Subject: Spraying drone for our own fleet, 200 a year

Hello,

We spray rice, maize and vines under contract, with crews of two working out of vans. We want a battery-powered spraying quadcopter of our own. We would take 200 a year, fly them ourselves and pay for every repair.

It must carry 30 L of liquid. We need at least 7 L/min and an 8 m swath with the nozzles 2.5 m above the crop. It must take the flanged fan tips to ISO 8169 that we already stock.

We also own the batteries: 14-cell packs, 51.8 V, 28 Ah, 8.6 kg, 280 mm wide, 340 mm long and 65 mm high, with the power socket and its two guide holes in the middle of one 280 x 65 end. One person in gloves must be able to swap a pack without tools. Starting with a full tank, we need 7 minutes of hover with 15% of the charge left at the end.

For the van it must pack down, without tools or loose parts, into a space 1.2 m by 1.2 m and 0.9 m high. Two people lift it in, so it should weigh no more than 30 kg with its battery and an empty tank.

Pilots land hard and clip branches. When that happens, the damage should stay in cheap pieces that our mechanic can change at the roadside with ordinary hand tools. The machines get covered in pesticide and fertiliser, stand in the sun and are hosed down every evening. Boxes that hold electrics should meet IP65.

We can pay about 9,000 euros for each machine, without the battery. How and where you have it made is up to you.

Regards,
Fleet manager

## Design

**What 30 litres asks of the rotors**

The brief allows 30 kg empty plus 30 kg of liquid. My parts add up to about 34 kg with the pack, an estimate still to be weighed, so I size for 64 kg. Each rotor then hovers at 64 x 9.81 / 4 = 157 N. I ask for 265 N at full thrust, 1.7 times hover, for gusts and control.

Hover time sets the propeller. At 1,186 mm across, the ideal power for four rotors is about 4.8 kW. I allow 8 kW from the pack, or about 155 A at 51.8 V. The pack holds 1.45 kWh, and 85% of that lasts 9.2 minutes. Ideal power rises as the diameter falls, so 800 mm propellers would need about 11.9 kW and last 6.2 minutes, which is too short.

The rotors stand 970 mm from the centre. Neighbours are 1,372 mm apart, which leaves 186 mm between their discs.

**Direct drive, with little to spare in front**

A small fast motor with a reducer would be lighter, but it adds gears and seals to a machine that lives in spray. I use a direct-drive outrunner rated at 9 N m, with a 16 N m peak. Hover takes about 8.5 N m, and full thrust 8.5 x 265 / 157 = 14.3 N m. The full aircraft's centre of mass lies an estimated 29 mm ahead of centre, so the front motors hover at about 8.9 N m. That is inside the rating, but only just. A quadcopter falls if one motor burns out, so a safe margin is missed: the motors need a taller, heavier stator, and a heat test has to settle its height.

Two 6902 bearings sit in one bore of the motor base. The motor is open: air and spray pass through arches in its base, so water drains out.

The blades are moulded in PA6-GF30. At 1,200 a year of each hand, spares included, a mould pays. Each blade swings on its own bolt, so it gives way in a branch strike and folds for the van.

**Packing a 2,150 mm machine into a van**

From hinge to tip an arm is 611 mm long, and its axis stands 583 mm above the floor. Folded downward it would hit the ground. The arms therefore swing level round the body, by 130 degrees. Removable arms would be loose parts with plugs to foul.

At full thrust the hinge carries 265 N x 0.506 m = 134 N m. A side latch would leave play there, and the rotor would magnify it. I use a union nut instead: an M60 x 2 sleeve screws onto the root, and its cone draws the two butt faces together. It takes about six turns by hand, then slides back. Only friction keeps it from shaking loose in flight, so it still needs a catch. Disc springs and friction linings hold a folded arm where it is put.

**Arms and frame: aluminium, because of the price**

The arm tube is drawn 6061-T6, 50 mm outside and 47 mm inside. Where it leaves the hinge fitting it carries 265 N x 0.474 m = 126 N m. Over a section modulus of 2,690 mm³ that is 47 MPa. Carbon tubes of the same section would save about 0.6 kg on the whole aircraft. At 9,000 euros I keep the aluminium.

At the frame the arm's moment is 160 N m. One plate as thick as my two together, 3 mm, would see over 1,300 MPa across the 78 mm where the arm joins. Two 1.52 mm plates set 60 mm apart turn the same moment into a push and pull of 2.7 kN. Four bent channels brace the thin plates against buckling, and ribs and pillars tie them together.

**Liquid that stays put**

A plain box tank lets 30 kg slosh from side to side. Twin tanks need two fillers or a joining pipe. I use one HDPE tank with a deep well, open to the tail, which leaves a U and parts the liquid. The filler leans forward on a spout, clear of the canopy. Rotomoulding suits a hollow this shape at 200 a year, where a blow mould would not be repaid. The wall is 2.7 mm. Six rods hang the tank from the frame, and carry about 50 N of liquid each on average when it is full.

**An 8 m swath from four short lances**

A boom would have to fold as well. I hang a lance under each motor instead, with two fan tips on each. The branches splay by 34 degrees, and the 65 degree fans are turned 50 degrees out of the fork's plane. The outermost spray leaves 60 degrees from plumb and reaches about 4.5 m from the centre line, so the swath is 9 m from 2.5 m.

One 8 L/min diaphragm pump is meant to feed all eight tips at 1 L/min each. The stem, valve body, fork and caps are polypropylene, which stands the chemicals; the slender branches are aluminium. All of these are turned, and O-ring swivels let each fork be set square to the line of flight.

**Battery, leads and hoses**

The pack lies between tank and frame and slides out at the tail. Two bent channels guide it with 1 mm of side play, and a sprung wedge drops behind it. A thumb on the lever's tail frees it. The socket floats, and guide pins line it up before the contacts meet.

Two 35 mm² leads run to a heavy-copper board in a sealed box between the frame plates. Each arm has one socket on that board. Its power pair, signal lead and 8 mm hose cross the hinge on the far side from the pin. Folding takes up 130 degrees round a 30 mm radius, or 68 mm, and a bow of slack in the frame supplies it.

**Where moulds pay, and where they don't**

The canopy is vacuum-formed ASA. Beams, brackets and plates are cut by laser and bent where needed. One 6063-T6 extrusion serves as tube clamp, speed controller housing and motor seat, 800 times a year. Lenses and cable hoods are moulded at the same number. The power box's cover is the exception: only 200 a year, but it has to be clear and seal flat.

**Building it and mending it**

1. Roots, beams, camera, manifold and battery bay go on the lower plate.
2. Pillars, skids and ribs follow, then the upper plate.
3. The power board and its cover go in through a hatch.
4. The tank is hung, then the arms are built on.
5. The battery latch is set to a pack, and the canopy closes the top.

For repairs, a skid comes off the frame together with its two sockets, ten screws in all, because its ends face each other and can't be drawn out of fixed sockets. Four of those screws have their heads between the frame plates, which under a closed upper plate would make this a workshop job. The upper plate therefore has an 11 mm hole over each: with the canopy off, a long 3 mm key reaches them, and their 9.5 mm heads lift out. The four long screws back out 12 mm and stay standing in their ribs. Sockets in two halves would open from below, but would lose the bolts through the tube. Its 32 x 1.2 mm tube is meant to bend before the frame does. A broken blade is changed with its whole propeller, on four screws. An arm comes off at one hinge pin, once its sleeve is unscrewed and its leads and hose are freed. The tank hangs on six screws reached from above.

**Check against the brief**

- **30 L:** met. The tank holds an estimated 35 L to the brim.
- **7 L/min:** not shown. Of the pump's rated 3 bar, the strainers' 0.7 bar valves leave 2.3 at the tips, or 7.0 L/min, and the hoses take more. It needs a pump that gives 7 L/min at a higher pressure, to be tested.
- **8 m swath:** 9 m by geometry. Rotor wash is to be tested.
- **ISO 8169 tips:** met by size: the cap's 16.5 mm recess takes the 15 mm flange. Does the fleet stock the 65 degree, 1 L/min tips that I assume?
- **Battery fit, and swap without tools:** the swap is met by layout. The fit isn't shown: I assume the contacts' places, four signal pins and a 370 A peak, and need the pack's data from the fleet manager. Use in gloves is to be tested.
- **7 minutes:** 9.2 by calculation, to be tested.
- **Packed size:** met, without tools or loose parts, at about 1,040 x 990 x 740 mm with the blades laid along the arms.
- **30 kg:** missed, at an estimated 34 kg, and the heavier stators and steel nozzle branches will add to that. Carbon tubes would recover only a small part. Question for the fleet manager: may the crew take out the 8.6 kg pack before folding the arms, one of which then bars its way, and stow it as a loose part? That leaves about 25 kg, plus what stators and branches add.
- **Roadside repair:** met by layout for skids, whose ten screws are all reached with hex keys once the canopy is off. A new pair of blades needs a balancer, so each aircraft comes with a spare propeller of each hand, balanced in the workshop on its own hub. By calculation a spare leaves its rotor at 35 g mm, of 50 allowed; this is to be tested, and so is the rest.
- **IP65:** to be tested, once the power box's nine standoffs, now open from below, are closed ones.
- **Chemicals, sun and hosing:** not shown. Copper sprays and fertiliser attack the bare aluminium nozzle branches, which must become stainless steel; motors and plastics are to be tested.
- **9,000 euros:** not costed. Aluminium in place of carbon, the formed canopy, the rotomoulded tank and the shared extrusion serve it.

Weak spots still open:

- The arms bend at an estimated 22 to 27 Hz, and an empty aircraft hovers near 24 Hz. A thicker tube would enlarge hinge, lock and clamp. Instead each rotor is balanced to 50 g mm, which shakes its arm with about 1 N. Resonance multiplies that by an unknown amount: if the tied-down run shows too wide a swing, the tube must grow after all. The price is that blades must be replaced as matched pairs and trimmed on their own hub. A propeller is trimmed to 20 g mm and a bell to 10, and 0.01 mm of play on the spigot adds 5 for the propeller's 0.52 kg. That makes 35, and leaves room for another 0.03 mm of runout when a spare goes onto a strange bell. A gram lost from a blade's tip is 593 g mm, so the flight controller also senses the shaking and lands. Its limit is still missing, and has to be found with chipped blades.
- Full yaw wrings the frame by an estimated 3 mm at the rotors. If that upsets the steering in a tethered test flight, the plates need smaller windows.
- The hinge pin's thread has only 1.5 mm of wall at its mouth. The ear needs more metal if it splits in a tightening test.

The taller stators and the other changes named here are not in the model that follows. Next, with release waiting for all four:

1. Heat-test the motors, and run chipped blades on a whole aircraft, tied down.
2. Get the fleet manager's answers.
3. Try spare propellers on several bells.
4. Get quotes for 200 a year, and run the other tests named above.

design.py (build123d, millimetres) builds the pieces and their assembly, and ends with product, the parts list, where each made piece names the folder of its shop programs. Part 1 of 4:

FILE: design.py
"""Crop-spraying quadcopter, 30 L: four folding arms, a slung tank, one pump and eight fan nozzles."""
import contextlib
import functools
import math

from build123d import *


# Layout. The nose is toward -y. An arm's own x runs outward from the centre, its z from the tube's axis.
ARMS = {"front left": -45, "rear left": 45, "rear right": 135, "front right": 225}
SPIN = {"front left": -1, "rear left": 1, "rear right": -1, "front right": 1}  # +1 is anticlockwise from above
ARM_Z, ROTOR_R, TIP_R = 583, 970, 1075
PROP_ANGLE, BLADE_LAG = 36.5, 3.5
BLADE_BACK, BLADE_FORWARD = 118, 129  # how far a blade swings until it meets the bell, or the hub
TUBE_D, TUBE_BORE, TUBE_END = 50, 47, 1056
SLUNG_Y, SOCKET_Y = -18, 180  # middle of tank and skids, and from there to a skid's sockets
CLEAR = {3: 3.4, 4: 4.5, 5: 5.5, 6: 6.6}
PITCH = {3: 0.5, 4: 0.7, 5: 0.8, 6: 1.0}
CROSS_HOLE = 5.3  # ISO 273 fine, for an M5 bolt that works in shear
ORIGIN, X, UP, DOWN = (0, 0, 0), (1, 0, 0), (0, 0, 1), (0, 0, -1)

# Centre frame
PLATE_T, FRAME_H = 1.52, 60
DECK, ROOF = ARM_Z - FRAME_H / 2, ARM_Z + FRAME_H / 2
BELLY, ROOF_TOP = DECK - PLATE_T, ROOF + PLATE_T
PLATE_TIP, PLATE_CORNER_R, WINDOW_R = 402, 8, 13
BEAM_X, BEAM_Y, BEAM_T, BEAM_FLANGE, BEAM_SCREW, BEAM_WINDOW = 240, 237, 1.21, 18, 10, (64, 36)
SIDE_BEAM_L, SIDE_BEAM_SCREWS, SIDE_BEAM_WINDOWS = 416, (SLUNG_Y - SOCKET_Y, SLUNG_Y, SLUNG_Y + SOCKET_Y, 198), (-62, 28, 124)
CROSS_BEAM_L, CROSS_BEAM_SCREWS, CROSS_BEAM_WINDOWS = 392, (-185, -55, 55, 185), (-96, 0, 96)
LOWER_EDGE = (39, 262, [(90, -259)], [(180, BEAM_Y)])  # half width at the tips, waist, corners of nose and tail
UPPER_EDGE = (30, 257, [(130, -BEAM_Y - 3)], [(130, BEAM_Y), (40, BEAM_Y), (26, 270)])
# the windows leave an X in the lower plate and a diamond in the upper one, which take the shear of a yaw; pillars tie the two together where they cross
NOSE_WINDOW, SIDE_WINDOW = [(56, -92), (66, -138), (126, -178), (126, -214)], [(92, -56), (138, -66), (200, -160), (230, -160), (230, 126), (186, 126), (138, 66), (92, 56)]
TAIL_WINDOW = [(-56, 92), (56, 92), (66, 138), (66, 214), (-126, 214), (-126, 178), (-66, 138)]  # leaves a seat for the latch
UPPER_WINDOWS = [[(34, -210), (117, -210), (155, -172), (226, -172), (226, -18)], [(226, 18), (226, 130), (114, 130)], [(130, 114), (130, 210), (34, 210)]]  # the left half's
UPPER_HATCH = [(58, -120), (178, 0), (18, 160)]  # half of the opening over the power box
PILLAR_AT, PILLAR_FLATS, PILLAR_THREAD = (130, 80), 7, 13
KEY_HOLE = 11  # in the upper plate, over each short screw of a skid's socket: a key goes down through it, and the screw's head comes up
CLIP_D, CLIP_T, CLIP_W, CLIP_REACH = 11.2, 1.2, 10, 11  # a P-clip grips each arm's leads
LEAD_HOLE_D, GROMMET_LIP, CLINCH_HOLE, STUD_L = 18, 1.2, 5.4, 12
SPACER_D, SPACER_BORE, RIB_WEB = 9, 5.4, 1.6

# Arm fold, under a screwed sleeve
FOLD_R, FOLD_OFFSET, FOLD_ANGLE = 464, 17.5, 130
ROOT_FROM, ROOT_FACE, ROOT_D, ROOT_W, ROOT_WAIST, ROOT_BORE = 330, 413, 76, 58, 56.5, 53
ROOT_COLLARS, ROOT_BORE_END = ((ROOT_FROM, 342), (388, 400)), 444
ROOT_SCREWS = [(x, y) for x in (336, 394) for y in (-17.5, 17.5)]
LOCK_D, LOCK_PITCH, LOCK_FROM, LOCK_TO, RELIEF_D, RELIEF_W = 60, 2, 424, 438, 57.2, 4
LOCK_RING_X, LOCK_RING_D, LOCK_RING_CORD, LOCK_RING_GROOVE = 417.5, 58, 1.5, (58.3, 2)
NOSE_D, KNUCKLE_R, KNUCKLE_BLEND, EAR_TOP, EAR_BOTTOM = 57.4, 10, 5, 16, -19  # the lower ear ends flat, so that its thread keeps a wall all round
CABLE_WAY, CABLE_WAY_Y, CABLE_WAY_CHAMFER = (40, 26), -9.5, 1.5  # on the far side from the pin, so that the hose folds at a radius of 30
SLOT_H, SLOT_BACK, SLOT_FLOOR, SLOT_R, TONGUE, BUSH_D, BUSH_L = 18.6, 15.5, 1, 3.5, 13, 10, 6
PIN_D, PIN_HEAD_D, PIN_PLAY, PIN_SEAT, PIN_END, PIN_KEY = 8, 10, 0.02, -12.5, EAR_BOTTOM - 0.5, (5, 4)  # key: across flats, depth
PIN_THREAD, PIN_RELIEF_D, PIN_RELIEF = 5, 3.9, 1.5
# two nested disc springs (outside, bore, thickness, free height) press two linings with 1200 N: 6 N m keeps a folded arm where it is put
LINING, DRAG_PLATE_T, DRAG_TAIL, FOLD_SPRING, FOLD_SPRING_H = (19, 8.2, 1), 1.52, (-8, 4), (18, 8.2, 0.7, 1.25), 1.54
SEAT_X, SEAT_ANGLE = 489, 30  # the cone by which the sleeve draws the arm onto the root
HEAD_END, PLUG_END, PLUG_D, PLUG_BORE, TUBE_PIN_X, TUBE_PIN = 496, 546, TUBE_BORE - 0.2, TUBE_BORE - 3.5, 510, (4, 6)
SLEEVE_FROM, SLEEVE_TO, SLEEVE_D, SLEEVE_FLATS, SLEEVE_NOSE, SLEEVE_WAIST = 414, 524, 70, 64, 52.4, (60.8, 490)
SLEEVE_MOUTH_D, SLEEVE_BORE, SLEEVE_RELIEF_D, SLEEVE_RELIEF_TO, SLEEVE_TRAVEL = 60.8, 57.8, 60.4, 468, 120
NUT_FROM, NUT_TO = LOCK_FROM + 1, LOCK_TO - 1  # the sleeve's thread lies within the root's when the cone seats

# Motor mount; from here to the lance, x is measured from the rotor's axis
MOUNT_FROM, MOUNT_TO, MOUNT_TOP, MOUNT_FLANGE, MOUNT_WALL = -82, 72, 60, 84, 1.7
BOX_W, BOX_FLOOR, BOX_FLOOR_T, BOX_ROOF, RING_D, RING_BORE, RING_FLAT = 65, 27, 2, 57.5, 53.6, 50.2, 28
LUG_W, LUG_END, LUG_HOLE_Z, SLIT, SADDLE_W = 8, -43, -36, 2, 26
BAND_CUTS, BAND_CUT_TOP, CLAMP_X = (-31, 27), 2, (-56, 50)
LUG_GAPS, LUG_GAP_Z, FLANGE_L, RELIEF_R = [(-95, -68), (-44, -23), (23, 38), (62, 85)], -29, 68, 5  # the lug is left only at its bolts, and the flange only under the motor
KEY_SCREW_X = -56  # a cross bolt through the tube keeps the rotor upright
PORT_Y, PORT_Z = 28.5, 43
MOTOR_SCREWS = [(x, y) for x in (-25, 25) for y in (-37, 37)]
ESC_FROM, ESC_TO, ESC_W, ESC_H = -74, 18, 48, 24
ESC_SCREWS = [(-66, -15), (-66, 15)]
PHASE_HOLE_X, PHASE_D, PHASE_Y = 32, 4.4, (-5.4, 0, 5.4)
HOOD_L, HOOD_W, HOOD_TOP, HOOD_WALL, HOOD_FLANGE = 34, 46, MOUNT_TOP + 1, 2, 3  # the roof laps the mount's end face, which keeps out spray from above
COVER_T = 0.91
CABLE_HOLE_X, CABLE_HOLE_D, HOSE_HOLE_X, HOSE_HOLE_D = -98, 22, -138, 18
LENS_FROM, LENS_D, LENS_WALL, LENS_DOME, LENS_SCREW_X, LAMP_PLUG = 73, 55, 2.4, 14, 79, 12
LENS_RIBS, LENS_RIB, LENS_EYE_D = 10, (2.4, 1), 24  # rib: width, height

# Motor
BELL_D, BELL_BORE, BELL_RIM, BELL_TOP, BELL_ROOF, BELL_EDGE = 150, 146.4, 76, 119, 3, 2
BELL_PAD_D, BELL_FALL, BELL_MOUTH, BELL_SEAM = 44, 1.6, 147.4, (100, 1.5, 0.4)  # seam: height, width, depth
BELL_LIP = (146.6, 2)  # bore and height: balancing putty lies behind it, and in the corner under the roof
VENTS, VENT_D, VENT_Z = 24, 5, 111  # the bell throws its air out through these, and draws it in under its rim
BASE_D, BASE_FLOOR, BASE_TROUGH, POST_D, POST_TOP = 99, 64, 93, 34, 104
ARCH_W, ARCH_R, ARCH_TOP, BASE_BOSS_D, BASE_BOSS_TOP, BASE_WAIST = 30, 36, 80, 11, 76, (96, 88)  # waist: diameter and top
STATOR_D, STATOR_BORE, STATOR_Z, STATOR_H, SLOTS, POLES = 134, 96, 91, 15, 36, 42
MAGNET_BORE = 135.4
BEARING_BORE, BEARING_D, BEARING_W, INNER_RING_D, SEAL_D = 15, 28, 7, 19.2, 23.4  # 6902
BEARING_Z, POST_LIP_D, INNER_SPACER, OUTER_SPACER = (68, 95), 25, (18, 15.5), (27.9, 25)
CLIP_GROOVE_D, CLIP_GROOVE_W = 29.4, 1.3  # DIN 472, for a bore of 28
SHAFT_FLANGE_D, SHAFT_FLANGE_T, SHAFT_SHOULDER_D, SPIGOT_D, SPIGOT_H, RETAINER_T = 34, 5, 19, 12, 7, 1.6
SHAFT_BORE, SPIGOT_PLAY = (9, 34), 0.02  # bore: diameter and depth

# Propeller
PIVOT_R, HUB_W, HUB_T, CLAMP_T, BLADE_ROOT_T, BLADE_ROOT_D, SHIM_T, PIVOT_D = 48, 32, 5, 4, 12, 36, 1, 10
HUB_BLOCK_D, HUB_BORE, CLAMP_EYE_X, HUB_SCREWS = 36, 18, 28, [(x, y) for x in (-9.5, 9.5) for y in (-9.5, 9.5)]
BOLT_HEAD_SLOT, PIVOT_BOLT_HOLE, PIVOT_BORE, CLAMP_EYE_D, BLADE_EYE = (16, 10.2), 6.4, 6.1, 9, PIVOT_D + 0.2  # the bolt's holes are ISO 273 fine
BLADE_SPRING, BLADE_SPRING_H = (20, 10.2, 0.5, 0.9), 0.7  # DIN 2093 C 20, 1.15 free, drawn 0.2 into the clamp: 250 N, for 1 N m of friction
BLADE_Z = BELL_TOP + HUB_T + SHIM_T + BLADE_ROOT_T / 2
CLAMP_Z = BLADE_Z + BLADE_ROOT_T / 2 + SHIM_T + BLADE_SPRING_H
# distance from the pivot; y and z of the leading edge; y and z of the trailing edge; thickness, and how far back on the chord it is greatest
# a thick nose and a thin tail make the blade stiff in twist and keep its mass forward, so that it doesn't flutter below 3200 rpm
BLADE = [(6, 15.5, 0, -16.5, 0, 10, 0.33), (28, 19, 0.5, -22, -1, 13.5, 0.33), (55, 21, 3.5, -33, -5.5, 11.5, 0.33), (90, 23, 6, -52, -12, 8.6, 0.25), (125, 24, 7, -71, -18, 6.2, 0.18),
         (160, 24, 8, -83, -19, 5.8, 0.15), (195, 24, 9, -81, -17, 5.8, 0.15), (230, 24, 9.5, -75, -13.5, 5.8, 0.15), (545, 22, 15, -22, 11, 3.6, 0.15)]
BLADE_EDGE, CAMBER, TAPER_STEPS = 0.9, 0.025, 9
# the thick root is cored from below, and the eye from both sides under its washers
BLADE_SKIN, EYE_GROOVE, CORE_W = 4, (9.4, 13.6), (2.9, 9.5)
BLADE_CORES = [((12, 12), (130, 14)), ((16.5, 4.8), (130, 1)), ((16.5, -3), (130, -13)), ((14, -10.5), (115, -26))]

# Lance
STEM_TOP, STEM_HEAD_D, STEM_HEAD_END, STEM_D, STEM_NECK, STEM_END, STEM_FLATS = -28, 44, -46, 28, -72, -93, 32
INLET_Z, INLET_FLAT, INLET_SEAT_D, WAY_D = -76, 12, 17, 8
UNION_PITCH, UNION_RELIEF, UNION_UNDERCUT, GASKET_SHEET, GASKET_T = 1.5, 3, 2.4, 2, 1.6
CAP_UNION, CAP_NOSE_L, CAP_GAP, GASKET_D = (18, 29), 4, 1, 14  # thread, and length from the shoulder; the cap stays clear of that shoulder
# the lance's two unions swivel: thread and length in the socket; the lock nut's flats and height; the nose's bore and length; its O-ring's bore and cord
SWIVEL_D, SWIVEL_THREAD, SWIVEL_NUT, SWIVEL_BORE, SWIVEL_NOSE_L, SWIVEL_RING, SWIVEL_PLAY = 20, 27, (27, 6), 16, 11, (13, 1.5), 0.1
SWIVEL_GAP, SWIVEL_SPARE, REAM_STOCK = UNION_RELIEF + SWIVEL_NUT[1], 2, 0.5  # from shoulder to socket; how much deeper the socket is; what its drill leaves
PORT_D, PORT_PITCH = 10, 1
VALVE_D, VALVE_BORE, VALVE_L, VALVE_SWELL, VALVE_PORT_Z, VALVE_FLAT = 36, 10, 97, (-50, -66), -86, 15
FORK_D, FORK_NECK_D, FORK_CROTCH, FORK_ANGLE, FORK_FACE, FORK_SEAT, STUB_SEAT_D = 48, 38, 42, 34, 24, 2.5, 14.5
BRANCH_D, BRANCH_L, BRANCH_BORE, STUB_D, STUB_PITCH, STUB_L = 18, 21, 4, 8, 1, 18
COLLAR_D, COLLAR_L, STRAINER_D, STRAINER_L, STRAINER_BORE, STRAINER_ROOM = 22, 3, 11, 38, 13, 41
NOZZLE_D, NOZZLE_L, NOZZLE_END_D = 40, 36, 22
TIP_D, TIP_FLANGE_D, TIP_FLANGE_T, TIP_FLATS, TIP_PROUD = 12, 15, 2, 8, 3  # a flanged spray tip to ISO 8169
FAN_TURN = 50  # out of the fork's plane: the 65 degree fans miss each other and the aircraft, stay within 60 degrees of plumb, and cover 9 m from a height of 2.5

# Canopy: half rings of corners, from the rim up to the crown
CANOPY_RIM, CANOPY_TOP, CANOPY_SHEET, CANOPY_WALL, CANOPY_BLEND = 550, 718, 2, 1.4, (10, 12)
CANOPY = [[(x, y, CANOPY_RIM) for x, y in ((88, -266), (261, -323), (323, -261), (268, -15), (323, 261), (261, 323), (180, 286), (150, 283))],
          [(86, -260, 630), (257, -318, 632), (318, -257, 638), (261, -15, 662), (318, 256, 630), (256, 318, 630), (177, 279, 638), (148, 277, 636)],
          [(78, -204, 668), (190, -250, 670), (236, -200, 673), (205, -45, 686), (236, 125, 673), (190, 165, 680), (110, 135, 692), (84, 130, 682)],
          [(x, y, CANOPY_TOP) for x, y in ((56, -130), (100, -138), (126, -118), (128, -78), (124, -35), (102, 5), (70, 28), (44, 32))],
          [(x, y, CANOPY_TOP) for x, y in ((40, -108), (78, -112), (98, -100), (100, -72), (96, -42), (80, -14), (56, 2), (34, 5))]]
ARM_NOTCH_W, NOTCH_TOP, CAMERA_NOTCH_W, CAMERA_NOTCH_R = 68, 614, 162, 16
TAIL_NOTCHES = [(0, 300, 565), (CROSS_BEAM_WINDOWS[-1], 18, NOTCH_TOP)]  # x, width and top: the pack's way, and a slot for the latch's tail
ANTENNA_Y, ANTENNA_D, ANTENNA_H, ANTENNA_SEAT, ANTENNA_SCREW_X = -82, 72, 7, 710, 22
ANTENNA_RING = (56, 2)  # bore and cord
CANOPY_SCREW_Y, CANOPY_SCREW_Z, SKIRT_DRAFT = 137, 573, 3.15
SHOULDER, SHOULDER_HEAD, SHOULDER_THREAD, CANOPY_HOLE = (5.5, 1.6), (8.5, 2.4), 6, 6  # DIN 923 M4, across and high
POST, POST_SCREW_X = (20, 10, 27), -4

# Tank: height, half width, y of front and back, and the cut along x and y at the front corners and at the back ones
TANK_WALL, TANK_BLEND, SPOUT_BLEND, SPOUT_CHIN_R, SPOUT_LIP_R = 2.7, (20, 16), 10, 14, 6
TANK_ROWS = [(120, 84, -184, -70, 20, 20, 20), (120, 126, -222, -30, 24, 24, 26), (178, 208, -225, 50, 50, 32, 40), (278, 250, -245, 196, 88, 72, 46),
             (374, 274, -265, 230, 106, 88, 52), (475, 206, -265, 228, 44, 44, 30), (475, 166, -225, 188, 30, 30, 22)]
NECK_TILT, CAP_TOP, CAP_D, CAP_H, CAP_WALL, CAP_FLUTES, FLUTE_R, FLUTE_DEPTH, CAP_THREAD_L = 19, (0, -434, 527), 162, 32, 2.5, 26, 6, 3.5, 20
NECK_D, NECK_PITCH, NECK_BORE, NECK_FLANGE_D, NECK_FLANGE_T, MOUTH_D, CAP_SEAL_T = 146, 12, 131, 152, 4, 126, 2.8
NECK_ROOT_D, NECK_LEAD_IN, NECK_CHAMFER = 140, 5, 1.5  # a buttress thread, which frees the cap in under two turns
CAP_RELIEF_D, CAP_SEAL_SHEET, NECK_SPIGOT_D, NECK_LEDGE_D, NECK_LEDGE = NECK_D + 0.6, 4, MOUTH_D - 0.4, 121, 3
NECK_H = NECK_FLANGE_T + CAP_H - CAP_WALL - CAP_SEAL_T  # the cap's rim meets the flange when its foam seal has given 30%
BREATHER_D, BREATHER_STEM, BREATHER_GRIP, BREATHER_ROOM, AIR_HOLE_D, AIR_HOLE_R = 18, 3, 1.5, 5, 2.5, 5.5
# the spout, along the neck's axis: depth under the neck, half width, reach to the front and to the back
SPOUT = [(0, 82, 83, 82), (40, 98, 73, 130), (100, 102, 52, 190), (170, 88, 22, 190), (235, 68, -10, 160), (290, 44, -42, 120)]
# a well, open to the tail, leaves a U whose wide ends balance the liquid in spout and sump, and parts the liquid so that it can't slosh from side to side
WELL, WELL_STEP, WELL_R, WELL_BLEND, WELL_DRAFT = [(60, -212), (188, -198), (188, 0), (36, 110), (36, 300)], (190, -132, 184), 24, 8, 1.5  # half its plan; the sump's roof: z, then y and z
DISH_R, DISH_Y, DISH_SLOPE, DISH_BLEND = 500, -120, 5, 10  # the roof of those ends is dished toward the tail, clear of the pack's rails
LIQUID_AT = (0, -44, 325)  # the centre of mass of the rated 30 L
HANGER_X, HANGER_Y, HANGER_D, HANGER_SEAT, POCKET_X, POCKET_W, POCKET_R = 250, 102, 12, 381, 228, 48, 6
HANGERS = [(side * HANGER_X, SLUNG_Y + end * HANGER_Y) for side in (1, -1) for end in (-1, 1)]
SHORT_HANGERS = [(side * 136, BEAM_SCREW - BEAM_Y) for side in (1, -1)]  # ahead of the liquid's middle, so that six bosses share its weight
BOSS_D, BOSS_FLANGE, BOSS_HOLE, BOSS_L, HANGER_STUD, TOMMY_D = 32, 4, 14, 17, 12, 4  # spin-weld bosses with a closed M6 insert
OUTLET, OUTLET_D, LEVEL_SWITCH, LEVEL_D = (0, -160), 20, (-50, -160), 12
PUMP_HEAD, PUMP_HEAD_Y, PUMP_MOTOR_D, PUMP_AXIS, PUMP_BELL = (60, 44, 72), -22, 54, 50, (22, 46)  # on the tank's front: y is up, z forward
PUMP_PLATE, PUMP_BOSS_X, PUMP_BOSS_Z, PUMP_SCREW = (96, 50, 2.28), 38, 154, (16, -22)

# Skids: half of the tube's centre line, from its end to the raised middle
SKID_D, SKID_WALL, SKID_BEND_R = 32, 1.2, 64  # in a hard landing the skid bends before the frame
SKID = [(174, 160, 532), (174, 254, 532), (290, 465, 278), (305, 460, 133), (315, 396, 16), (315, 215, 16), (308, 95, 82)]
SOCKET_L, SOCKET_W, SOCKET_FLATS, SOCKET_SHOULDER, SOCKET_BORE, CROSS_BOLT_Y = 36, 56, 38, 10, 32.2, 9
WING_SCREW, WING_LAND, WING_T, SOCKET_R = BEAM_X + BEAM_SCREW - SKID[0][0], 12, 4, 5  # a socket's wing reaches under the side beam
SOCKET_SCREW = (22.5, 11)
SOCKET_SCREWS = [(side * SOCKET_SCREW[0], end * SOCKET_SCREW[1]) for side in (-1, 1) for end in (-1, 1)]

# Battery bay
BATTERY, BATTERY_BACK, BATTERY_PLAY, BATTERY_CHAMFER = (280, 340, 65), 180, (1, 0.3, 0.6), 5  # play: across, along, upward
BATTERY_FRONT = BATTERY_BACK - BATTERY[1]
RAIL_T, RAIL_R, RAIL_FLANGE, RAIL_END, FLARE_L, FLARE_ANGLE = 1.52, 2, 20, 186, 16, 25
RAIL_X, RAIL_H = (BATTERY[0] + BATTERY_PLAY[0]) / 2, BATTERY[2] + BATTERY_PLAY[2] + 2 * RAIL_T
RAIL_Z, BATTERY_Z = BELLY - RAIL_H / 2, BELLY - RAIL_H + RAIL_T
RAIL_STUD_X, RAIL_STUD_Y, RAIL_WINDOW, RAIL_WINDOW_Y = PILLAR_AT[0], (-136, -PILLAR_AT[1], PILLAR_AT[1], 136), (100, 46), (-96, 14, 124)
TAB_H, TAB_L, TAB_STUD = 48, 24, (126, 12)
BRACKET_W, BRACKET_H, BRACKET_T, BRACKET_FLANGE, BRACKET_WINDOW, BRACKET_WINDOW_X = 270, 50, 1.21, 11, (56, 26), 84
PLUG, PLUG_FLOAT, PLUG_EAR_T, PLUG_STUD_X, CONTACT, GUIDE_PIN = (62, 32, 28), 1, 3, 40, (9, 10, 16), (23, 6, 24)  # pins: x, diameter, length
LINK_PINS, LINK_PIN = [(x, -11) for x in (-7.5, -2.5, 2.5, 7.5)], (1.5, 5)  # CAN, its ground and the pack's enable: x and z; diameter and length, so that they meet last
BRACKET_Y = BATTERY_FRONT - RAIL_T
# the latch is a lever with a wedge for its nose; its points are aft and up from its pivot
LATCH_X, LATCH_Y, LATCH_Z, LATCH_T, LATCH_HUB_R, LATCH_PIN, LATCH_PLAY = CROSS_BEAM_WINDOWS[-1], 226, 566, 6.35, 8, (6, 16), 0.3  # pin: diameter, length
LATCH_WEDGE, LATCH_SWEEP, LATCH_LIFT = 9, 13, 16  # the wedge's slope locks itself, and takes up 1.5 mm either way; its half sweep; the swing that frees the pack
LATCH_SETTING = 0.8  # either way, in the slots of the housing's foot
LATCH_BACK, LATCH_TAIL = -38, [(4, -2), (16, 13), (56, 23), (76, 24), (76, 31), (56, 31), (12, 21)]
LATCH_SEAT, LATCH_SLOT, LATCH_ROOM, LATCH_STUD_X, LATCH_FOOT_T, LATCH_WALL = (-22, 4), (175, 216), LATCH_T + 1, 17, 4, 3  # the spring's seat; y of the slot in the deck
LATCH_SPRING = {"wire": 0.9, "outer": 8, "active_coils": 10, "free_length": 32, "fitted_length": 22}

# Electrics and plumbing
CAMERA_W, CAMERA_H, CAMERA_FRONT, CAMERA_DEPTH, CAMERA_Z, CAMERA_LAMP_X, CAMERA_SCREW = 154, 52, -272, 34, 584, 49, (36, -245)
BOARD, BOARD_T, BOARD_HOLE, STANDOFF_D, STANDOFF_L, PILLAR_H = (140, 140), 2.5, 64, 4.2, 8, 24
BOARD_MIDDLE_ROW = 7  # y of the middle row of pillars, which passes behind two of the converters
ARM_SOCKETS, ARM_SOCKET, ARM_PINS = [(48, -34), (48, 34), (-48, 34), (-48, -34)], (26, 13, 46), (13, 6.6)  # pins: pitch, hole
FEEDS = {"feed A": (-16, 18), "feed B": (56, 18), "camera feed": (20, 56)}
SMALL_SOCKET, SMALL_PINS = (11, 6, 36), (5, 1.8)  # XT30 pins, for 12 V only
PUMP_SOCKET_AT, PUMP_SOCKET, PUMP_PINS = (-44, -58), (16, 8.5, 38), (7.2, 4.5)  # XT60 pins: no 12 V plug goes into the pump's 52 V
BOARD_SOCKETS = {"Arm socket": (ARM_SOCKETS, ARM_SOCKET, ARM_PINS), "Small socket": (list(FEEDS.values()), SMALL_SOCKET, SMALL_PINS), "Pump socket": ([PUMP_SOCKET_AT], PUMP_SOCKET, PUMP_PINS)}
FUSE_PEGS, FUSE_PEG_D = {"pump": (-54, -48), **{name: (x - 39, y - 30) for name, (x, y) in FEEDS.items()}}, 2.4
BATTERY_TERMINAL, TERMINAL, TERMINAL_PINS, TERMINAL_ROWS = (17, -44), (24, 8), (5, 3), 5  # block: side, height; pins: pitch, hole
MAIN_LEAD_D, LUG_REACH, COLLAR = 12, 24, 3
POWER_COVER_W, POWER_COVER_R, POWER_COVER_WALL, POWER_COVER_LIP, FOAM_SHEET, FOAM_T, GLAND = 150, 8, 2.4, 3, 3, 2, (56, 26)
MANIFOLD, MANIFOLD_PORT_X, GALLERY_Y, METER_THREAD = (120, 30, 24), (46, 24, -24, -46), -4, 12
MANIFOLD_Y, MANIFOLD_Z, METER_D, METER_L = -BEAM_Y - MANIFOLD[1] / 2, BELLY - MANIFOLD[2], 22, 44
CONTROLLER, CONTROLLER_Y, RECEIVER, RECEIVER_AT, COMPASS, COMPASS_Y, PAD_T = (56, 76, 22), -166, (56, 42, 14), (158, 202), (40, 30, 10), 248, 3
RADAR, RADAR_EAR_T, ALTIMETER, ALTIMETER_Z, ALTIMETER_SCREW_X = (96, 26, 25), 3, (100, 26, 20), 566, 44

ON_FLOOR = (Align.CENTER, Align.CENTER, Align.MIN)
UNDER = (Align.CENTER, Align.CENTER, Align.MAX)


def turned(points, axis=Axis.Z, mode=Mode.ADD):
    """Revolves an outline of (radius, place along the axis) into the part being built."""
    plane = Plane.XZ if axis == Axis.Z else Plane((0, 0, 0), (0, 1, 0), (0, 0, -1))
    return revolve(plane * Face(Wire.make_polygon([(r, h, 0) for r, h in points])), axis, mode=mode)


def bore(d, start, way, depth, tip=0):
    """Takes a hole out of the part being built; tip is the length of the drill's point."""
    at = Plane(start, z_dir=way)
    outline = [(0, 0, 0), (d / 2, 0, 0), (d / 2, 0, depth), (0, 0, depth + tip)]
    add(at * Solid.revolve(Face(Wire.make_polygon(outline)), 360, Axis.Z), mode=Mode.SUBTRACT)


def tapped(d, start, way, depth, pitch=None):
    """A blind thread, with the core hole three pitches deeper."""
    pitch = pitch or PITCH[d]
    bore(d - pitch, start, way, depth + 3 * pitch, tip=0.3 * (d - pitch))
    bore(d, start, way, depth)


def rod(d, start, way, length):
    """Adds a round bar to the part being built."""
    add(Solid.make_cylinder(d / 2, length, Plane(start, z_dir=way)))


def faceted(half_rings, blend, wall=0.0):
    """A solid through rings of corners, mirrored in x, with its creases blended round the rings and between them. With wall: the room inside."""
    def eased(before, corner, after, reach):
        first, last = (corner + (p - corner) * min(reach / (p - corner).length, 0.45) for p in (before, after))
        return first, corner, last

    rings = [[Vector(*p) for p in half] + [Vector(-x, y, z) for x, y, z in half[::-1]] for half in half_rings]
    rings = [[p for i, c in enumerate(ring) for p in eased(ring[i - 1], c, ring[(i + 1) % len(ring)], blend[0])] for ring in rings]
    net = [rings[0]]
    for below, ring, above in zip(rings, rings[1:], rings[2:]):
        before, _, after = zip(*(eased(*column, blend[1]) for column in zip(below, ring, above)))
        net += [list(before), ring, list(after)]
    net.append(rings[-1])
    count = len(net[0])
    if wall:
        def inward(j, i):
            cells = [(net[b + 1][(a + 1) % count] - net[b][a]).cross(net[b + 1][a] - net[b][(a + 1) % count]).normalized()
                     for b in (j - 1, j) if 0 <= b < len(net) - 1 for a in (i - 1, i)]
            mean = sum(cells, Vector()) / len(cells)
            return mean * (-wall / mean.dot(mean))

        net = [[p + inward(j, i) for i, p in enumerate(row)] for j, row in enumerate(net)]
        for row in (net[0], net[-1]):
            level = max(p.Z for p in row)
            row[:] = [Vector(p.X, p.Y, level) for p in row]
    around = [span for i in range(0, count, 3) for span in ((i, i + 1, i + 2), (i + 2, (i + 3) % count))]
    upward = [(0, 1)] + [span for j in range(1, len(net) - 1, 3) for span in ((j, j + 1, j + 2), (j + 2, j + 3))]
    faces = [Face.make_bezier_surface([[net[j][i] for j in rows] for i in span]) for span in around for rows in upward]
    caps = [Face(Wire([Edge.make_bezier(*(row[i] for i in span)) for span in around])) for row in (net[0], net[-1])]
    return Solid(Shell(faces + caps)).fix()


# ---- Canopy

def antenna_dish(wall=0.0):
    """The flat seat for the antenna, with a ramp behind it; it runs out through the front slope."""
    half, rise = ANTENNA_D / 2 + 1, 16
    rims = [Wire.make_polygon([(side * (half + 2.5 * up), y, ANTENNA_SEAT - wall + up) for side, y in
                               ((1, ANTENNA_Y - 90), (1, ANTENNA_Y + half + 4 * up), (-1, ANTENNA_Y + half + 4 * up), (-1, ANTENNA_Y - 90))]) for up in (0, rise)]
    return Solid.make_loft(rims, ruled=True)


def canopy_room(below=2):
    """The inside of the canopy, carried on below its rim."""
    skirt = [tuple(r + (r - s) * below / (shoulder[2] - CANOPY_RIM) for r, s in zip(rim, shoulder)) for rim, shoulder in zip(*CANOPY[:2])]
    return faceted([skirt, *CANOPY[1:]], CANOPY_BLEND, CANOPY_WALL) - antenna_dish(CANOPY_WALL)


@functools.cache
def canopy_screws():
    """Where the four side screws meet the skirt: planes on its outside, z outward."""
    skin, seats = faceted(CANOPY, CANOPY_BLEND), []
    for end in (-1, 1):
        point, normal = max(skin.find_intersection_points(Axis((0, end * CANOPY_SCREW_Y, CANOPY_SCREW_Z), (1, 0, 0))), key=lambda hit: hit[0].X)
        for side in (1, -1):
            way = Vector(side * normal.X, normal.Y, 0).normalized() + Vector(0, 0, math.tan(math.radians(SKIRT_DRAFT)))
            seats.append(Plane((side * point.X, point.Y, point.Z), Vector(0, 0, 1).cross(way), way))
    return seats


def make_canopy():
    with BuildPart() as canopy:
        add(faceted(CANOPY, CANOPY_BLEND))
        add(antenna_dish(), mode=Mode.SUBTRACT)
        add(canopy_room(), mode=Mode.SUBTRACT)
        with Locations((0, 0, NOTCH_TOP)), PolarLocations(ROOT_FACE, 4, 45):
            Box(40, ARM_NOTCH_W, 80, align=UNDER, mode=Mode.SUBTRACT)
        with BuildSketch(Plane.XZ.offset(-CAMERA_FRONT + 10)):
            with Locations((0, NOTCH_TOP - 50)):
                RectangleRounded(CAMERA_NOTCH_W, 100, CAMERA_NOTCH_R)
        extrude(amount=-32, mode=Mode.SUBTRACT)
        for x, width, top in TAIL_NOTCHES:
            with Locations((x, CANOPY[0][-1][1], top)):
                Box(width, 30, 80, align=UNDER, mode=Mode.SUBTRACT)
        for seat in canopy_screws():
            bore(CANOPY_HOLE, seat.origin + seat.z_dir * 3, -seat.z_dir, 8)
        for x, d in ((-ANTENNA_SCREW_X, CLEAR[3]), (0, 10), (ANTENNA_SCREW_X, CLEAR[3])):
            bore(d, (x, ANTENNA_Y, ANTENNA_SEAT + 1), (0, 0, -1), 5)
    return canopy.part


# ---- Tank

CAP_PLANE = Plane(CAP_TOP, (1, 0, 0), (0, -math.sin(math.radians(NECK_TILT)), math.cos(math.radians(NECK_TILT))))
NECK_PLANE = CAP_PLANE.offset(-CAP_WALL - CAP_SEAL_T - NECK_H)
TANK_FLOOR, TANK_TOP = TANK_ROWS[0][0], TANK_ROWS[-1][0]


def tank_front(z):
    """y of the front wall between the sump's two rows."""
    (z0, _, y0, *_), (z1, _, y1, *_) = TANK_ROWS[1:3]
    return y0 + (y1 - y0) * (z - z0) / (z1 - z0)


PUMP_PLANE = Plane((0, tank_front(PUMP_BOSS_Z), PUMP_BOSS_Z), (1, 0, 0), (0, -1, tank_front(1) - tank_front(0)))


def tank_spout(wall):
    with BuildPart() as spout:
        for depth, half, front, back in SPOUT:
            with BuildSketch(NECK_PLANE.offset(-depth)):
                with Locations((0, (back - front) / 2)):
                    Ellipse((front + back) / 2, half, rotation=90)
        loft()
        for end, radius in ((0, SPOUT_CHIN_R), (-1, SPOUT_LIP_R)):
            fillet(spout.faces().filter_by(GeomType.PLANE).sort_by(Axis.Z)[end].edges(), radius)
    return offset(spout.part, -wall, mode=Mode.PRIVATE) if wall else spout.part


def tank_well(wall):
    """Its floor is the sump's roof, and sheds rain to the rear."""
    (high, back, low), front, top = WELL_STEP, WELL[0][1], TANK_TOP + 10
    with BuildPart() as well:
        with BuildSketch(Plane.XY.offset(top)) as plan:
            Polygon(*WELL, *[(-x, y) for x, y in WELL[::-1]], align=None)
            fillet(plan.vertices(), WELL_R)
            offset(amount=wall)
        extrude(amount=TANK_FLOOR - 10 - top, taper=WELL_DRAFT)
        with BuildSketch(Plane.YZ) as sump:
            Polygon((front - 10, 0), (back + 4, 0), (back, low), (front - 10, high), align=None)
            fillet(sump.vertices().filter_by(lambda v: v.X == back), WELL_BLEND + 4)
            offset(amount=-wall)
        extrude(amount=WELL[1][0] + 10, both=True, mode=Mode.SUBTRACT)
        fillet(well.edges(Select.NEW).filter_by(lambda edge: edge.center().Z > TANK_FLOOR - 5), WELL_BLEND + 2 + wall)
    return well.part


def tank_dish(wall):
    """A round trough, which meets the roof at DISH_Y and falls toward the tail."""
    slope, lead = Pos(0, DISH_Y, TANK_TOP) * Rot(-DISH_SLOPE, 0, 0), 50
    return slope * Solid.make_cylinder(DISH_R + wall, lead + WELL[-1][1] - DISH_Y, Plane((0, -lead, DISH_R), UP, (0, 1, 0)))


def tank_body(wall=0.0):
    """The moulded shape; with wall, the room inside it."""
    rings = [[(w - cx, front, z), (w, front + cy, z), (w, back - cut, z), (w - cut, back, z)] for z, w, front, back, cx, cy, cut in TANK_ROWS]
    spout, well, block = tank_spout(wall), tank_well(wall), Solid.make_box(80 + 2 * wall, POCKET_W + 2 * wall, 140)
    pocket = block.fillet(POCKET_R + wall, block.edges())
    pockets = [Pos((POCKET_X if x > 0 else -POCKET_X - 80) - wall, y - POCKET_W / 2 - wall, HANGER_SEAT - wall) * pocket for x, y in HANGERS]
    with BuildPart() as body:
        add(faceted(rings, TANK_BLEND, wall))
        add(spout)
        fillet(body.edges(Select.NEW), SPOUT_BLEND + wall)
        add(pockets, mode=Mode.SUBTRACT)
        fillet(body.edges(Select.NEW), POCKET_R - wall)
        add(tank_dish(wall), mode=Mode.SUBTRACT)
        fillet(body.edges(Select.NEW), DISH_BLEND - wall)
        add(well, mode=Mode.SUBTRACT)
        fillet(body.edges(Select.NEW), WELL_BLEND - wall)
    return body.part


TANK_HOLES = [*[((x, y, HANGER_SEAT), (0, 0, -1), BOSS_HOLE) for x, y in HANGERS],
              *[((x, y, TANK_TOP), (0, 0, -1), BOSS_HOLE) for x, y in SHORT_HANGERS],
              *[(tuple(PUMP_PLANE.from_local_coords((x, 0, 0))), tuple(-PUMP_PLANE.z_dir), BOSS_HOLE) for x in (-PUMP_BOSS_X, PUMP_BOSS_X)],
              ((*OUTLET, TANK_FLOOR), (0, 0, 1), OUTLET_D), ((*LEVEL_SWITCH, TANK_FLOOR), (0, 0, 1), LEVEL_D)]


def make_tank():
    with BuildPart() as tank:
        add(tank_body())
        add(tank_body(TANK_WALL), mode=Mode.SUBTRACT)
        bore(MOUTH_D, NECK_PLANE.offset(1).origin, -NECK_PLANE.z_dir, TANK_WALL + 3)
        for at, way, d in TANK_HOLES:
            bore(d, Vector(at) - Vector(way), way, TANK_WALL + 2)
    return tank.part


def make_filler_neck():
    """Spin-welded onto the spout."""
    r, root, start = NECK_D / 2, NECK_ROOT_D / 2, NECK_FLANGE_T + NECK_LEAD_IN
    with BuildPart() as neck:
        turned([(NECK_BORE / 2, NECK_LEDGE), (NECK_LEDGE_D / 2, NECK_LEDGE), (NECK_LEDGE_D / 2, -TANK_WALL), (NECK_SPIGOT_D / 2, -TANK_WALL), (NECK_SPIGOT_D / 2, 0),
                (NECK_FLANGE_D / 2, 0), (NECK_FLANGE_D / 2, NECK_FLANGE_T), (root, NECK_FLANGE_T), (root, start), (r, start),
                (r, NECK_H - NECK_CHAMFER), (r - NECK_CHAMFER, NECK_H), (NECK_BORE / 2, NECK_H)])
    return neck.part


AIR_HOLES = [(side * AIR_HOLE_R, 0) for side in (1, -1)] + [(0, side * AIR_HOLE_R) for side in (1, -1)]


def make_filler_cap():
    """z = 0 is its top. The pump's 8 L/min of air comes in through four holes, over an umbrella valve; warm air goes out through its stem."""
    r, relief, start = CAP_D / 2, CAP_RELIEF_D / 2, NECK_LEAD_IN - CAP_H
    with BuildPart() as cap:
        turned([(0, 0), (r - 2, 0), (r, -2), (r, -CAP_H), (relief + 1, -CAP_H), (relief + 1, start), (NECK_D / 2, start), (NECK_D / 2, start + CAP_THREAD_L),
                (relief, start + CAP_THREAD_L), (relief, -CAP_WALL), (0, -CAP_WALL)])
        bore(BREATHER_STEM, ORIGIN, DOWN, CAP_WALL)
        bore(BREATHER_ROOM, ORIGIN, DOWN, CAP_WALL - BREATHER_GRIP)
        for x, y in AIR_HOLES:
            bore(AIR_HOLE_D, (x, y, 0), DOWN, CAP_WALL)
        with PolarLocations(r + FLUTE_R - FLUTE_DEPTH, CAP_FLUTES):
            Cylinder(FLUTE_R, CAP_H, align=UNDER, mode=Mode.SUBTRACT)
    return cap.part


def make_cap_seal():
    with BuildPart() as seal:
        add(ring(CAP_RELIEF_D, NECK_BORE - 2, CAP_SEAL_SHEET))
    return seal.part


HANGER_L, SHORT_HANGER_L = (BELLY - seat - BOSS_FLANGE for seat in (HANGER_SEAT, TANK_TOP))
HANGER_THREAD, TOMMY_DROP = 14, 26


def make_hanger(length=HANGER_L):
    r = HANGER_D / 2
    with BuildPart() as hanger:
        turned([(0, -HANGER_STUD), (2.3, -HANGER_STUD), (3, 0.7 - HANGER_STUD), (3, -2), (2.3, -2), (2.3, 0), (r, 0), (r, length), (0, length)])
        tapped(5, (0, 0, length), DOWN, HANGER_THREAD)
        bore(TOMMY_D, (0, -r, length - TOMMY_DROP), (0, 1, 0), HANGER_D)  # for a tommy bar
    return hanger.part


def make_short_hanger():
    return make_hanger(SHORT_HANGER_L)


def make_pump_plate():
    width, height, thick = PUMP_PLATE
    with BuildPart() as plate:
        with BuildSketch():
            with Locations((0, 12 - height / 2)):
                RectangleRounded(width, height, 6)
            with Locations((-PUMP_BOSS_X, 0), (PUMP_BOSS_X, 0)):
                Circle(CLEAR[6] / 2, mode=Mode.SUBTRACT)
            with Locations(PUMP_SCREW, (-PUMP_SCREW[0], PUMP_SCREW[1])):
                Circle(CLEAR[4] / 2, mode=Mode.SUBTRACT)
        extrude(amount=thick)
    return plate.part


# ---- Skids

def skid_points():
    """The corners of one whole skid, about its own middle."""
    return [Vector(x, -y, z) for x, y, z in SKID] + [Vector(x, y, z) for x, y, z in SKID[::-1]]


CROSS_BOLTS = [end * SOCKET_Y + y for end in (-1, 1) for y in (-CROSS_BOLT_Y, CROSS_BOLT_Y)]


def make_skid():
    points, edges = skid_points(), []
    start = points[0]
    for before, corner, after in zip(points, points[1:], points[2:]):
        come, go = (corner - before).normalized(), (after - corner).normalized()
        reach = SKID_BEND_R * math.tan(math.radians(come.get_angle(go)) / 2)
        edges += [Edge.make_line(start, corner - come * reach), Edge.make_tangent_arc(corner - come * reach, come, corner + go * reach)]
        start = corner + go * reach
    path = Wire([*edges, Edge.make_line(start, points[-1])])
    with BuildPart() as skid:
        with BuildSketch(Plane(points[0], z_dir=(0, -1, 0))):
            Circle(SKID_D / 2)
            Circle(SKID_D / 2 - SKID_WALL, mode=Mode.SUBTRACT)
        sweep(path=path)
        for y in CROSS_BOLTS:
            bore(CROSS_HOLE, (SKID[0][0] - SKID_D, y, SKID[0][2]), (1, 0, 0), 2 * SKID_D)
    return skid.part


SOCKET_TOP = BELLY - SKID[0][2]


def socket_section():
    """With x outboard; the slit is sawn afterwards."""
    half, flat, under, tip = SOCKET_W / 2, SOCKET_FLATS / 2, SOCKET_TOP - SOCKET_SHOULDER, WING_SCREW + WING_LAND / 2
    with BuildSketch() as section:
        with BuildLine():
            Polyline((flat, 0), (flat, under), (half, under), (tip - WING_LAND, SOCKET_TOP - WING_T), (tip, SOCKET_TOP - WING_T), (tip, SOCKET_TOP),
                     (-half, SOCKET_TOP), (-half, under), (-flat, under), (-flat, 0))
            ThreePointArc((-flat, 0), (0, -flat), (flat, 0))
        make_face()
        fillet(section.vertices().filter_by(lambda v: abs(v.X) == flat and v.Y > 1), SOCKET_R)
        Circle(SOCKET_BORE / 2, mode=Mode.SUBTRACT)
    return section.sketch


def socket_plan():
    """The wing narrows toward its screw."""
    half, tip = SOCKET_W / 2, WING_SCREW + WING_LAND / 2
    side = [(-half, SOCKET_L / 2), (half, SOCKET_L / 2), (tip, WING_LAND / 2)]
    with BuildSketch() as plan:
        Polygon(*[(x, -y) for x, y in side], *side[::-1], align=None)
        fillet(plan.vertices().group_by(Axis.X)[-1], 3)
    return plan.sketch


def make_skid_socket():
    """Slit below, so that the cross bolts draw it tight on the tube. Its wing takes the leg's load into the side beam."""
    with BuildPart() as socket:
        extrude(Plane.XZ * socket_section(), SOCKET_L / 2, both=True)
        extrude(socket_plan(), SOCKET_W, both=True, mode=Mode.INTERSECT)
        Box(SLIT, SOCKET_L, SOCKET_FLATS, align=UNDER, mode=Mode.SUBTRACT)
        for x, y in SOCKET_SCREWS:
            bore(5, (x, y, SOCKET_TOP), (0, 0, -1), SOCKET_SHOULDER + SOCKET_R / 2)
        bore(CLEAR[4], (WING_SCREW, 0, SOCKET_TOP), DOWN, WING_T)
        for y in (-CROSS_BOLT_Y, CROSS_BOLT_Y):
            bore(CROSS_HOLE, (-SOCKET_W, y, 0), X, 2 * SOCKET_W)
    return socket.part


# ---- Propeller
# The arms' bending modes, 22 to 27 Hz, lie within the rotors' speeds, so each rotor is balanced to 50 g mm (G6.3), which shakes its arm with 1.3 N:
# blades are paired by their moment about the pivot, the lighter one is made up with epoxy putty against the outer ends of its troughs,
# and the pair is trimmed to 20 g mm on its own hub, marked, and only ever replaced as a pair. A spare propeller comes with its hub. Both blades are pulled outward while their nuts are tightened, so that the bolts lie as in flight.

def camber_point(row, s, side=0):
    """A point of a blade's section: s runs from the leading edge (0) to the trailing edge (1); side is 1 above, -1 below."""
    x, y0, z0, y1, z1, thick, crest = row
    swell = math.sqrt(s / crest) * ((1 - s) / (1 - crest)) ** ((1 / crest - 1) / 2)
    half = ((thick - BLADE_EDGE * math.sqrt(crest)) * swell + BLADE_EDGE * math.sqrt(s)) / 2
    arch = CAMBER * (y0 - y1) * 4 * s * (1 - s) * min(x / 100, 1)
    return Vector(x, y0 + (y1 - y0) * s, z0 + (z1 - z0) * s + arch + side * half)


def aerofoil():
    steps = [(k / 8) ** 2 for k in range(9)]
    taper = [[a + (b - a) * k / TAPER_STEPS for a, b in zip(*BLADE[-2:])] for k in range(1, TAPER_STEPS + 1)]
    sections = []
    for row in BLADE[:-1] + taper:
        points = [camber_point(row, s, 1) for s in steps[::-1]] + [camber_point(row, s, -1) for s in steps[1:]]
        sections.append(Wire([Edge.make_spline(points, parameters=list(range(len(points)))), Edge.make_line(points[-1], points[0])]))
    return Solid.make_loft(sections)

def blade_cores():
    """Four troughs that widen outward, and leave a skin and ribs."""
    with BuildPart() as cores:
        with BuildSketch(Plane.XY.offset(-16)) as troughs:
            for ends in BLADE_CORES:
                Polygon(*[(x, y + side * (width / 2 + 0.14)) for side in (-1, 1) for (x, y), width in list(zip(ends, CORE_W))[::-side]], align=None)
            fillet(troughs.vertices(), 1.2)
        extrude(amount=26, taper=0.5)
        add(Pos(Z=-BLADE_SKIN) * aerofoil(), mode=Mode.INTERSECT)
    return cores.part


def make_blade_anticlockwise():
    """Gated at the root, so that the fibres lie along it. Its neck bears 30 MPa in hover and 48 at full thrust, of 110 when damp."""
    r, h, web, (inner, outer) = BLADE_ROOT_D / 2, BLADE_ROOT_T / 2, BLADE_SKIN / 2, EYE_GROOVE
    with BuildPart() as blade:
        add(aerofoil())
        turned([(0, -h), (r - 0.2, -h), (r, 0), (r - 0.2, h), (0, h)])
        add(blade_cores(), mode=Mode.SUBTRACT)
        for up in (1, -1):
            turned([(inner + 0.1, up * web), (outer - 0.1, up * web), (outer, up * h), (r - 1, up * h), (r, up * (h + 2)), (inner, up * (h + 2)), (inner, up * h)], mode=Mode.SUBTRACT)
        Cylinder(BLADE_EYE / 2, BLADE_ROOT_T, mode=Mode.SUBTRACT)
    return blade.part


def make_blade_clockwise():
    with BuildPart() as blade:
        add(mirror(make_blade_anticlockwise(), Plane.XZ, mode=Mode.PRIVATE))
    return blade.part


HUB_RISE = CLAMP_Z - BELL_TOP


def clamp_outline():
    """Two eyes, waisted toward a round middle."""
    with BuildSketch() as outline:
        SlotCenterToCenter(2 * PIVOT_R, HUB_W - 10)
        with Locations((-PIVOT_R, 0), (PIVOT_R, 0)):
            Circle(HUB_W / 2)
        Circle(HUB_BLOCK_D / 2)
        fillet(outline.vertices().filter_by(lambda v: abs(abs(v.Y) - (HUB_W - 10) / 2) < 0.01), 6)
    return outline.sketch


def make_blade_hub():
    with BuildPart() as hub:
        extrude(clamp_outline(), HUB_T)
        Cylinder(HUB_BLOCK_D / 2, HUB_RISE, align=ON_FLOOR)
        bore(SPIGOT_D, ORIGIN, UP, HUB_T)
        bore(HUB_BORE, (0, 0, HUB_T), UP, HUB_RISE)
        for x, y, d in [(-PIVOT_R, 0, PIVOT_BOLT_HOLE), (PIVOT_R, 0, PIVOT_BOLT_HOLE), *[(x, y, CLEAR[4]) for x, y in HUB_SCREWS]]:
            bore(d, (x, y, 0), (0, 0, 1), HUB_RISE)
    return hub.part


def make_blade_clamp():
    with BuildPart() as clamp:
        extrude(clamp_outline(), CLAMP_T)
        for x, y, d in [(0, 0, SPIGOT_D), (-PIVOT_R, 0, PIVOT_BOLT_HOLE), (PIVOT_R, 0, PIVOT_BOLT_HOLE), (-CLAMP_EYE_X, 0, CLAMP_EYE_D), (CLAMP_EYE_X, 0, CLAMP_EYE_D),
                        *[(x, y, CLEAR[4]) for x, y in HUB_SCREWS]]:
            bore(d, (x, y, 0), (0, 0, 1), CLAMP_T)
    return clamp.part


def ring(outside, inside, height):
    with BuildPart() as piece:
        Cylinder(outside / 2, height, align=ON_FLOOR)
        Cylinder(inside / 2, height, align=ON_FLOOR, mode=Mode.SUBTRACT)
    return piece.part


PIVOT_L = BLADE_ROOT_T + 2 * SHIM_T + BLADE_SPRING_H


def make_pivot_sleeve():
    """The lock nut is drawn tight onto it, so that the disc spring alone sets the blade's friction."""
    return ring(PIVOT_D, PIVOT_BORE, PIVOT_L)


def make_blade_washer():
    return ring(HUB_W, PIVOT_D + 0.3, SHIM_T)



def turn(x, y, degrees):
    c, s = math.cos(math.radians(degrees)), math.sin(math.radians(degrees))
    return x * c - y * s, x * s + y * c


def both_sides(x, y):
    return [(x, y), (-x, y)]


def mirrored(corners):
    return [(-x, y) for x, y in corners[::-1]]


ROOT_HOLES = [turn(x, y, azimuth) for azimuth in ARMS.values() for x, y in ROOT_SCREWS]
SOCKETS = [(side * SKID[0][0], SLUNG_Y + end * SOCKET_Y) for side in (1, -1) for end in (-1, 1)]
# a socket's two inner screws are long ones, through a rib and both plates
RIBS = [(x, y - math.copysign(SOCKET_SCREW[1], y)) for x, y in SOCKETS]
RIB_HOLES = [(x + side * SOCKET_SCREW[0], y) for x, y in RIBS for side in (1, -1)]
SHORT_SOCKET_HOLES = [(x + side * SOCKET_SCREW[0], y + math.copysign(SOCKET_SCREW[1], y)) for x, y in SOCKETS for side in (1, -1)]
SIDE_BEAM_HOLES = [p for y in SIDE_BEAM_SCREWS for p in both_sides(BEAM_X + BEAM_SCREW, y)]
CROSS_BEAM_HOLES = [(x, end * (BEAM_Y - BEAM_SCREW)) for end in (-1, 1) for x in CROSS_BEAM_SCREWS]
UPPER_BEAM_HOLES = SIDE_BEAM_HOLES + CROSS_BEAM_HOLES
LOWER_BEAM_HOLES = [(x, y) for x, y in UPPER_BEAM_HOLES if abs(x) > RAIL_X]  # no head stands in the pack's way
WING_HOLES = [(x + math.copysign(WING_SCREW, x), y) for x, y in SOCKETS]
RADAR_HOLES = CROSS_BEAM_HOLES[1:3]
RAIL_HOLES = [p for y in RAIL_STUD_Y for p in both_sides(RAIL_STUD_X, y)]
RAIL_PILLARS, STUD_PILLARS = ([p for end in (-1, 1) for p in both_sides(x, end * y)] for x, y in (PILLAR_AT, PILLAR_AT[::-1]))
BOARD_HOLES = [(x, y) for x in (-BOARD_HOLE, 0, BOARD_HOLE) for y in (-BOARD_HOLE, BOARD_MIDDLE_ROW, BOARD_HOLE)]
CAMERA_HOLES, LATCH_HOLES = both_sides(*CAMERA_SCREW), [(LATCH_X + side * LATCH_STUD_X, LATCH_Y + LATCH_SEAT[0]) for side in (1, -1)]
POST_UP = Vector(math.sin(math.radians(SKIRT_DRAFT)), 0, math.cos(math.radians(SKIRT_DRAFT)))  # in the post, which leans with the canopy's skirt
POST_FOOT = Vector(POST_SCREW_X, 0, -POST_SCREW_X * POST_UP.X / POST_UP.Z)
POST_SPOT = Vector(POST[0] / 2, 0, (CANOPY_SCREW_Z - DECK - (CANOPY_WALL + POST[0] / 2) * POST_UP.X) / POST_UP.Z)


def post_places():
    """Each post's foot, with x toward the canopy."""
    return [Plane(seat.offset(-CANOPY_WALL).origin, seat.z_dir, seat.y_dir).location * Pos(-POST_SPOT) for seat in canopy_screws()]


def post_holes():
    return [tuple((place * Pos(POST_FOOT)).position)[:2] for place in post_places()]


def frame_plate(edge, windows, holes):
    """The outline of a plate. holes: diameters and their places."""
    tip, waist, nose, tail = edge
    half = [*nose, turn(PLATE_TIP, -tip, -45), turn(PLATE_TIP, tip, -45), (waist, SLUNG_Y), turn(PLATE_TIP, -tip, 45), turn(PLATE_TIP, tip, 45), *tail]
    with BuildSketch() as outline:
        Polygon(*half, *mirrored(half), align=None)
        fillet(outline.vertices(), PLATE_CORNER_R)
        for corners in windows:
            with BuildSketch(mode=Mode.SUBTRACT) as window:
                Polygon(*corners, align=None)
                fillet(window.vertices(), WINDOW_R)
        for d, places in [(CLEAR[5], HANGERS + SHORT_HANGERS + RIB_HOLES), (CROSS_HOLE, ROOT_HOLES), *holes]:
            with Locations(*places):
                Circle(d / 2, mode=Mode.SUBTRACT)
    return outline.sketch


def make_lower_plate():
    windows = [mirrored(NOSE_WINDOW[::-1]) + NOSE_WINDOW[::-1], SIDE_WINDOW, mirrored(SIDE_WINDOW), TAIL_WINDOW]
    holes = [(CLEAR[5], SHORT_SOCKET_HOLES), (CLEAR[4], LOWER_BEAM_HOLES + RAIL_HOLES + CAMERA_HOLES + post_holes()), (STANDOFF_D, BOARD_HOLES), (4, LATCH_HOLES + STUD_PILLARS)]
    with BuildPart() as plate:
        with BuildSketch():
            add(frame_plate(LOWER_EDGE, windows, holes))
            with Locations((LATCH_X, sum(LATCH_SLOT) / 2)):
                RectangleRounded(LATCH_ROOM, LATCH_SLOT[1] - LATCH_SLOT[0], 0.5, mode=Mode.SUBTRACT)
        extrude(amount=PLATE_T)
    return plate.part


def make_upper_plate():
    """Full yaw, 265 N on two rotors and 27 on the others, wrings the frame by 3 mm at the rotors, with 110 MPa in this plate."""
    windows = [UPPER_HATCH + mirrored(UPPER_HATCH), *UPPER_WINDOWS, *map(mirrored, UPPER_WINDOWS)]
    with BuildPart() as plate:
        extrude(frame_plate(UPPER_EDGE, windows, [(CLEAR[4], UPPER_BEAM_HOLES + RAIL_PILLARS + STUD_PILLARS), (KEY_HOLE, SHORT_SOCKET_HOLES)]), PLATE_T, UP)
    return plate.part


SPACER_L = FRAME_H - 2 * BEAM_T


def make_spacer():
    return ring(SPACER_D, SPACER_BORE, SPACER_L)


def rib_section():
    with BuildSketch() as section:
        Rectangle(2 * SOCKET_SCREW[0], RIB_WEB)
        with PolarLocations(SOCKET_SCREW[0], 2):
            Circle(SPACER_D / 2)
        fillet(section.vertices().filter_by(lambda v: abs(v.Y) > 0.1), 1.5)
        with PolarLocations(SOCKET_SCREW[0], 2):
            Circle(SPACER_BORE / 2, mode=Mode.SUBTRACT)
    return section.sketch


def make_frame_rib():
    """Stands over a skid's socket, and takes the leg's moment into both plates."""
    with BuildPart() as rib:
        extrude(rib_section(), FRAME_H)
    return rib.part


# length; y and diameter of the holes in each flange; y of the windows; y and z of the holes in the web
SIDE_BEAM = SIDE_BEAM_L, [(y, CLINCH_HOLE) for y in SIDE_BEAM_SCREWS] + [(y, CLEAR[5]) for _, y in HANGERS[:2]], SIDE_BEAM_WINDOWS, []
CROSS_BEAM = CROSS_BEAM_L, [(y, CLINCH_HOLE) for y in CROSS_BEAM_SCREWS] + [(y, CLEAR[5]) for y, _ in SHORT_HANGERS], CROSS_BEAM_WINDOWS, both_sides(ALTIMETER_SCREW_X, ALTIMETER_Z - ARM_Z)


def frame_beam(length, flange_holes, windows, web_holes):
    """A channel along y. x runs from the back of its web along the flanges, z from its middle."""
    t, flange = BEAM_T, FRAME_H / 2 - BEAM_T / 2
    with BuildPart() as beam:
        extrude(Plane.XZ * bent_strip([(BEAM_FLANGE, -flange), (t / 2, -flange), (t / 2, flange), (BEAM_FLANGE, flange)], t), length / 2, both=True)
        with BuildSketch(Plane.YZ):
            with Locations(*[(y, 0) for y in windows]):
                SlotOverall(*BEAM_WINDOW)
        extrude(amount=t, mode=Mode.SUBTRACT)
        for y, d in flange_holes:
            bore(d, (BEAM_SCREW, y, -FRAME_H / 2), UP, FRAME_H)
        for y, z in web_holes:
            bore(CLEAR[4], (0, y, z), X, t)
    return beam.part


def make_side_beam():
    """Carries two of the tank's hangers to the arm roots."""
    return frame_beam(*SIDE_BEAM)


def make_cross_beam():
    """Joins the roots at nose and tail, and keeps the upper plate from buckling under the arms' 2.7 kN."""
    return frame_beam(*CROSS_BEAM)


def make_canopy_post():
    with BuildPart() as post:
        with Locations((0, 0, POST[2])):
            Box(*POST[:2], 2 * POST[2], align=UNDER)
        split(bisect_by=Plane(ORIGIN, z_dir=POST_UP))
        tapped(4, POST_FOOT, POST_UP, 9.5)
        tapped(4, POST_SPOT, (-1, 0, 0), 10)
    return post.part
